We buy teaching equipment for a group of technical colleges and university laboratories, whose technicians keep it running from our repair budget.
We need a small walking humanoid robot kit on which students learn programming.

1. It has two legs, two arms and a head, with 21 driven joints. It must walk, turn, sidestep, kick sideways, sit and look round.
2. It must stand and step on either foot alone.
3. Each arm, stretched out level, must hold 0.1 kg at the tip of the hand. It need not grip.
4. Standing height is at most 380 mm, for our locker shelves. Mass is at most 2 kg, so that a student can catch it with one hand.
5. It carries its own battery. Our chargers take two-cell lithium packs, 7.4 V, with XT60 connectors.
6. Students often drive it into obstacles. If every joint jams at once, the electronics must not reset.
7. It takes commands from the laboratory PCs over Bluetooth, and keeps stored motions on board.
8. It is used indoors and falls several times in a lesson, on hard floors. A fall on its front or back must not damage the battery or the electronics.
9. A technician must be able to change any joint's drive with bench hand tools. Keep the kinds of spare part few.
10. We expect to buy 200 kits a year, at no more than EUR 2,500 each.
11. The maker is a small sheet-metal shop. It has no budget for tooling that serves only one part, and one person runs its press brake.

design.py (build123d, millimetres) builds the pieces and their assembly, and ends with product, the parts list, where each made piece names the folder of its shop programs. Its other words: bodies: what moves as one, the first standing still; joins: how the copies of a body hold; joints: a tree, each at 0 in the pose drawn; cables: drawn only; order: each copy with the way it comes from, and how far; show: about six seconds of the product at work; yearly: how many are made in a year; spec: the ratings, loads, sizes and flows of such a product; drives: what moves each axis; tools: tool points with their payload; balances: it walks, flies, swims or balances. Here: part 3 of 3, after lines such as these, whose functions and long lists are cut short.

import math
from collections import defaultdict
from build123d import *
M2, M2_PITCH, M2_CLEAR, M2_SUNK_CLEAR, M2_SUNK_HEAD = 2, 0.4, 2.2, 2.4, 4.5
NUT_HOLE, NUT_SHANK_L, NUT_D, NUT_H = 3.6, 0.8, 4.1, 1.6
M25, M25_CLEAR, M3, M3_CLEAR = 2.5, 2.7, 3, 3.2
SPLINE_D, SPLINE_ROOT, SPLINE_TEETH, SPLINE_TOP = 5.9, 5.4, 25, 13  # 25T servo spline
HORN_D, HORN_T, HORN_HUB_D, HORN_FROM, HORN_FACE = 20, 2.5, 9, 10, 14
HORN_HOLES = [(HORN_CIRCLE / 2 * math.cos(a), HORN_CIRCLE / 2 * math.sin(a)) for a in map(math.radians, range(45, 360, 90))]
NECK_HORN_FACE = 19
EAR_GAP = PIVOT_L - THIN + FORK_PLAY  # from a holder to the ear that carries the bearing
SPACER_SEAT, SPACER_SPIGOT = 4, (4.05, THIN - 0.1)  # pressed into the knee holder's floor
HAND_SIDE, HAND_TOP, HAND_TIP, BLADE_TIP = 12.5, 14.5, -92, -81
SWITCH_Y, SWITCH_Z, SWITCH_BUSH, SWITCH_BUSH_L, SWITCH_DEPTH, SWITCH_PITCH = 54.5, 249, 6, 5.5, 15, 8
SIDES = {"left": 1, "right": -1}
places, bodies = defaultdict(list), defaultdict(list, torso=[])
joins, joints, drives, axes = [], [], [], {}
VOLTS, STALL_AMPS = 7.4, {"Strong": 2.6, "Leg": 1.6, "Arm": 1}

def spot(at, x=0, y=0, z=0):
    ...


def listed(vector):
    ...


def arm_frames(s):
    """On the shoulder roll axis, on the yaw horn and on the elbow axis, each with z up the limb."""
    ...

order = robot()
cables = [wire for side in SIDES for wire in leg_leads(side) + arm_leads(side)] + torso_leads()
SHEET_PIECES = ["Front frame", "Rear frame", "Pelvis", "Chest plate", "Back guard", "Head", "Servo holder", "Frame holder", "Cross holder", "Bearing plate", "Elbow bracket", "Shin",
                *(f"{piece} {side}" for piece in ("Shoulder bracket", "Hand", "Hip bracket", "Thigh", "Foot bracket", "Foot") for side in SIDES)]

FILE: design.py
SERVO_NAMES = {
    "Strong": "digital servo 40 x 20 x 30, coreless motor, steel gears 360:1, for 2S lithium, 7.4 V 2.6 A, 2.1 N m, 0.16 s per 60 deg",
    "Leg": "digital servo 40 x 20 x 30, metal gears 270:1, for 2S lithium, 7.4 V 1.6 A, 0.98 N m, 0.12 s per 60 deg",
    "Arm": "servo 40 x 20 x 30, resin gears 270:1, for 2S lithium, 7.4 V 1 A, 0.63 N m, 0.14 s per 60 deg",
}
ANODISED = "#b9b6a8 anodised aluminium"


def made(piece, material, finish, threads=()):
    return {piece: {"folder": piece.lower().replace(" ", "_"), "material": material, "finish": finish} | ({"threads": list(threads)} if threads else {})}


def bought(name, finish, material, grams, threads=()):
    return {"bought": name, "finish": finish, "material": material, "grams": grams} | ({"threads": list(threads)} if threads else {})


def tapped(d, pitch, x, y, top, depth):
    return {"male": False, "d": d, "pitch": pitch, "from": [x, y, top], "to": [x, y, top - depth]}


def pose(seconds, neck=0, **angles):
    limbs = {f"{side} {axis}": angle for side in SIDES for key in ("both", side) for axis, angle in angles.get(key, {}).items()}
    return {"move": dict.fromkeys(axes, 0) | limbs | {"neck": neck}, "seconds": seconds}


STRIDE = {"hip pitch": 45, "knee": 85, "ankle pitch": 40}
JOGGING = {"shoulder roll": 15, "arm yaw": -80, "elbow": 55}
KICK = {"hip yaw": 15, "hip roll": 38, "hip pitch": 25, "knee": 40, "ankle pitch": 15, "ankle roll": -25, "shoulder roll": 130, "elbow": -60}
GUARD = {"shoulder roll": 70, "elbow": 50}

product = {
    "name": "TurboRobo servo humanoid kit",
    "yearly": 200,
    "pieces": {
        **{piece: entry for name in SHEET_PIECES for piece, entry in made(name, "aluminium 5052-H32", ANODISED).items()},
        **made("Post", "aluminium 6061-T6", "aluminium"),
        **made("Knee spacer", "aluminium 6061-T6", "aluminium", [tapped(M2, M2_PITCH, 0, 0, EAR_GAP, EAR_GAP + SPACER_SPIGOT[1])]),
        **made("Knee post", "aluminium 6061-T6", "aluminium"),
        **made("Horn bush", "acetal (POM)", "white plastic"),
        **made("Battery pad", "foam", "black foam"),
        **made("Battery buffer", "rubber EPDM", "black rubber"),
        **made("Controller", "FR4", "green plastic"),
        **made("Radio board", "FR4", "black plastic"),
        "Strong servo": bought(SERVO_NAMES["Strong"], "black plastic", "PA6-GF30", 50),
        "Strong servo output": bought(SERVO_NAMES["Strong"], "steel", "alloy steel 42CrMo4", 1.7, [tapped(M3, 0.5, 0, 0, SPLINE_TOP, 7.5)]),
        "Leg servo": bought(SERVO_NAMES["Leg"], "black plastic", "PA6-GF30", 46),
        "Leg servo output": bought(SERVO_NAMES["Leg"], "brass", "brass C360", 1.8, [tapped(M3, 0.5, 0, 0, SPLINE_TOP, 7.5)]),
        "Arm servo": bought(SERVO_NAMES["Arm"], "black plastic", "PA6-GF30", 35),
        "Arm servo output": bought(SERVO_NAMES["Arm"], "brass", "brass C360", 1.8, [tapped(M3, 0.5, 0, 0, SPLINE_TOP, 7.5)]),
        "Horn": bought("disc horn 25T, 20 across, with centre boss, 4 x M2", "#3a3a38 anodised aluminium", "aluminium 6061-T6", 2, [tapped(M2, M2_PITCH, x, y, HORN_FACE, HORN_T) for x, y in HORN_HOLES]),
        "Neck horn": bought("high disc horn 25T, 20 across, with centre boss, 4 x M2", "#3a3a38 anodised aluminium", "aluminium 6061-T6", 2.7, [tapped(M2, M2_PITCH, x, y, NECK_HORN_FACE, HORN_T) for x, y in HORN_HOLES]),
        "Bearing outer ring": bought("flanged ball bearing F693ZZ 3 x 8 x 4", "steel", "bearing steel 100Cr6", 0.7),
        "Bearing inner ring": bought("flanged ball bearing F693ZZ 3 x 8 x 4", "steel", "bearing steel 100Cr6", 0.25),
        "Pivot standoff": {"bought": "STANDOFF M3x3"},
        "Pivot washer": bought("nylon retaining washer M4, 10 x 1.5", "black plastic", "PA6", 0.11),
        "Board standoff": {"bought": "STANDOFF M2.5x6"},
        "Short standoff": {"bought": "STANDOFF M2.5x4"},
        "Pivot screw": {"bought": "ISO7380 M3x8", "finish": "chrome"},
        **{f"Screw {size}": {"bought": f"ISO7045 {size}"} for size in ("M2x4", "M2x6", "M2x8", "M2x20", "M2.5x5", "M3x6", "M3x12")},
        **{f"Sunk screw {size}": {"bought": f"ISO10642 {size}", "finish": "steel"} for size in ("M2x5", "M2x16")},
        "Clinch nut": bought("miniature self-clinching nut M2, for a 3.6 hole", "stainless steel", "stainless steel 303", 0.17, [tapped(M2, M2_PITCH, 0, 0, NUT_H, NUT_H + NUT_SHANK_L)]),
        "Lug eyelet": bought("flanged servo lug eyelet 4.2 x 2.4, for M2", "aluminium", "aluminium 6061-T6", 0.1),
        "Bumper": {"bought": "FOOT 10x3"},
        "Servo header": bought("pin header 3 x 6, 2.54 pitch, right angle, 3 A a pin", "black plastic", "PBT-GF30", 1.8),
        "Servo plug": bought("servo plug, 3 poles at 2.54, 3 A", "black plastic", "PA6", 0.4),
        "Radio socket": bought("JST PH socket B4B-PH-K", "white plastic", "PA6", 0.2),
        "Radio plug": bought("JST PH plug PHR-4", "white plastic", "PA6", 0.2),
        "Switch socket": bought("JST PH socket B2B-PH-K", "white plastic", "PA6", 0.1),
        "Switch plug": bought("JST PH plug PHR-2", "white plastic", "PA6", 0.1),
        "Switch": bought("miniature toggle switch, on-off, 3 A, M6 x 0.75 bush", "black plastic", "bakelite", 3, [tapped(SWITCH_BUSH, 0.75, 0, 0, SWITCH_BUSH_L, SWITCH_BUSH_L) | {"male": True}]),
        "Switch nut": {"bought": "ISO4035 M6x0.75"},
        "Cable tie": bought("cable tie 2.5 x 100", "white plastic", "PA6", 0.1),
        "Hip tie": bought("cable tie 2.5 x 160, black", "black plastic", "PA6", 0.35),
        "Shoulder tie": bought("cable tie 2.5 x 140, black", "black plastic", "PA6", 0.3),
        "Leg sleeve tie": bought("cable tie 2.5 x 100, black", "black plastic", "PA6", 0.15),
        "Arm sleeve tie": bought("cable tie 2.5 x 80, black", "black plastic", "PA6", 0.1),
        "Leg sleeve": bought("spiral cable wrap 8, cut 16 long", "black plastic", "LDPE", 0.25),
        "Arm sleeve": bought("spiral cable wrap 5.5, cut 16 long", "black plastic", "LDPE", 0.15),
        "Battery": bought("lithium polymer battery pack 2S in a hard case, 7.4 V 1300 mAh, 40 C (52 A), with balancing protection board and thermistor", "#2c2f30 plastic", "ABS", 82),
        "Battery plug": bought("polarised two-pole battery plug XT60, female, 60 A", "#e8e2c8 plastic", "PA6", 3.4),
        "Battery socket": bought("polarised two-pole battery socket XT60, male, 60 A", "#e8e2c8 plastic", "PA6", 3.2),
    },
    "bodies": bodies,
    "joins": joins,  # besides these, horn, pivot, lug and frame screws are set with medium thread locker
    # Each range is what the joint's own two links allow. Other links can meet sooner, and the controller keeps them apart: the hands and the
    # other foot, which move away first, and the hip and ankle blocks, which end the knee's bend at 85 degrees alone and at 115 in a squat
    "joints": joints,
    "drives": drives,
    "balances": True,
    "cables": cables,
    "order": order,
    "tools": [{"on": f"Hand {side}-1", "at": listed(spot(arm_frames(s)[2], s * HAND_SIDE, 0, HAND_TIP)), "payload_kg": 0.1} for side, s in SIDES.items()],
    "show": [
        pose(0.8, neck=60, both={"shoulder roll": 35, "shoulder pitch": 20, "arm yaw": -70, "elbow": 60}),
        pose(0.8, neck=-60, left=STRIDE | {"shoulder pitch": -40}, right={"shoulder pitch": 70}, both=JOGGING),
        pose(0.8, right=STRIDE | {"shoulder pitch": -40}, left={"shoulder pitch": 70}, both=JOGGING),
        pose(0.7, neck=30, left=STRIDE, both={"shoulder roll": 70}),
        pose(0.7, neck=60, left=KICK, right=GUARD),
        pose(0.6, both=STRIDE | {"shoulder roll": 70}),
        pose(0.7, neck=-60, right=KICK, left=GUARD),
        pose(0.6, both=STRIDE | {"shoulder roll": 60}),
        pose(0.9, neck=-10, both={"hip pitch": 92}, left={"hip yaw": 24, "knee": 8, "shoulder roll": 25},
             right={"hip yaw": 4, "knee": 40, "ankle pitch": -55, "ankle roll": 10, "shoulder roll": 35, "arm yaw": -37, "elbow": 70}),
        pose(0.5, both=STRIDE | {"shoulder roll": 30}),
        pose(0.6),
    ],
    "spec": {"grams": 1780, "volts": VOLTS},
}
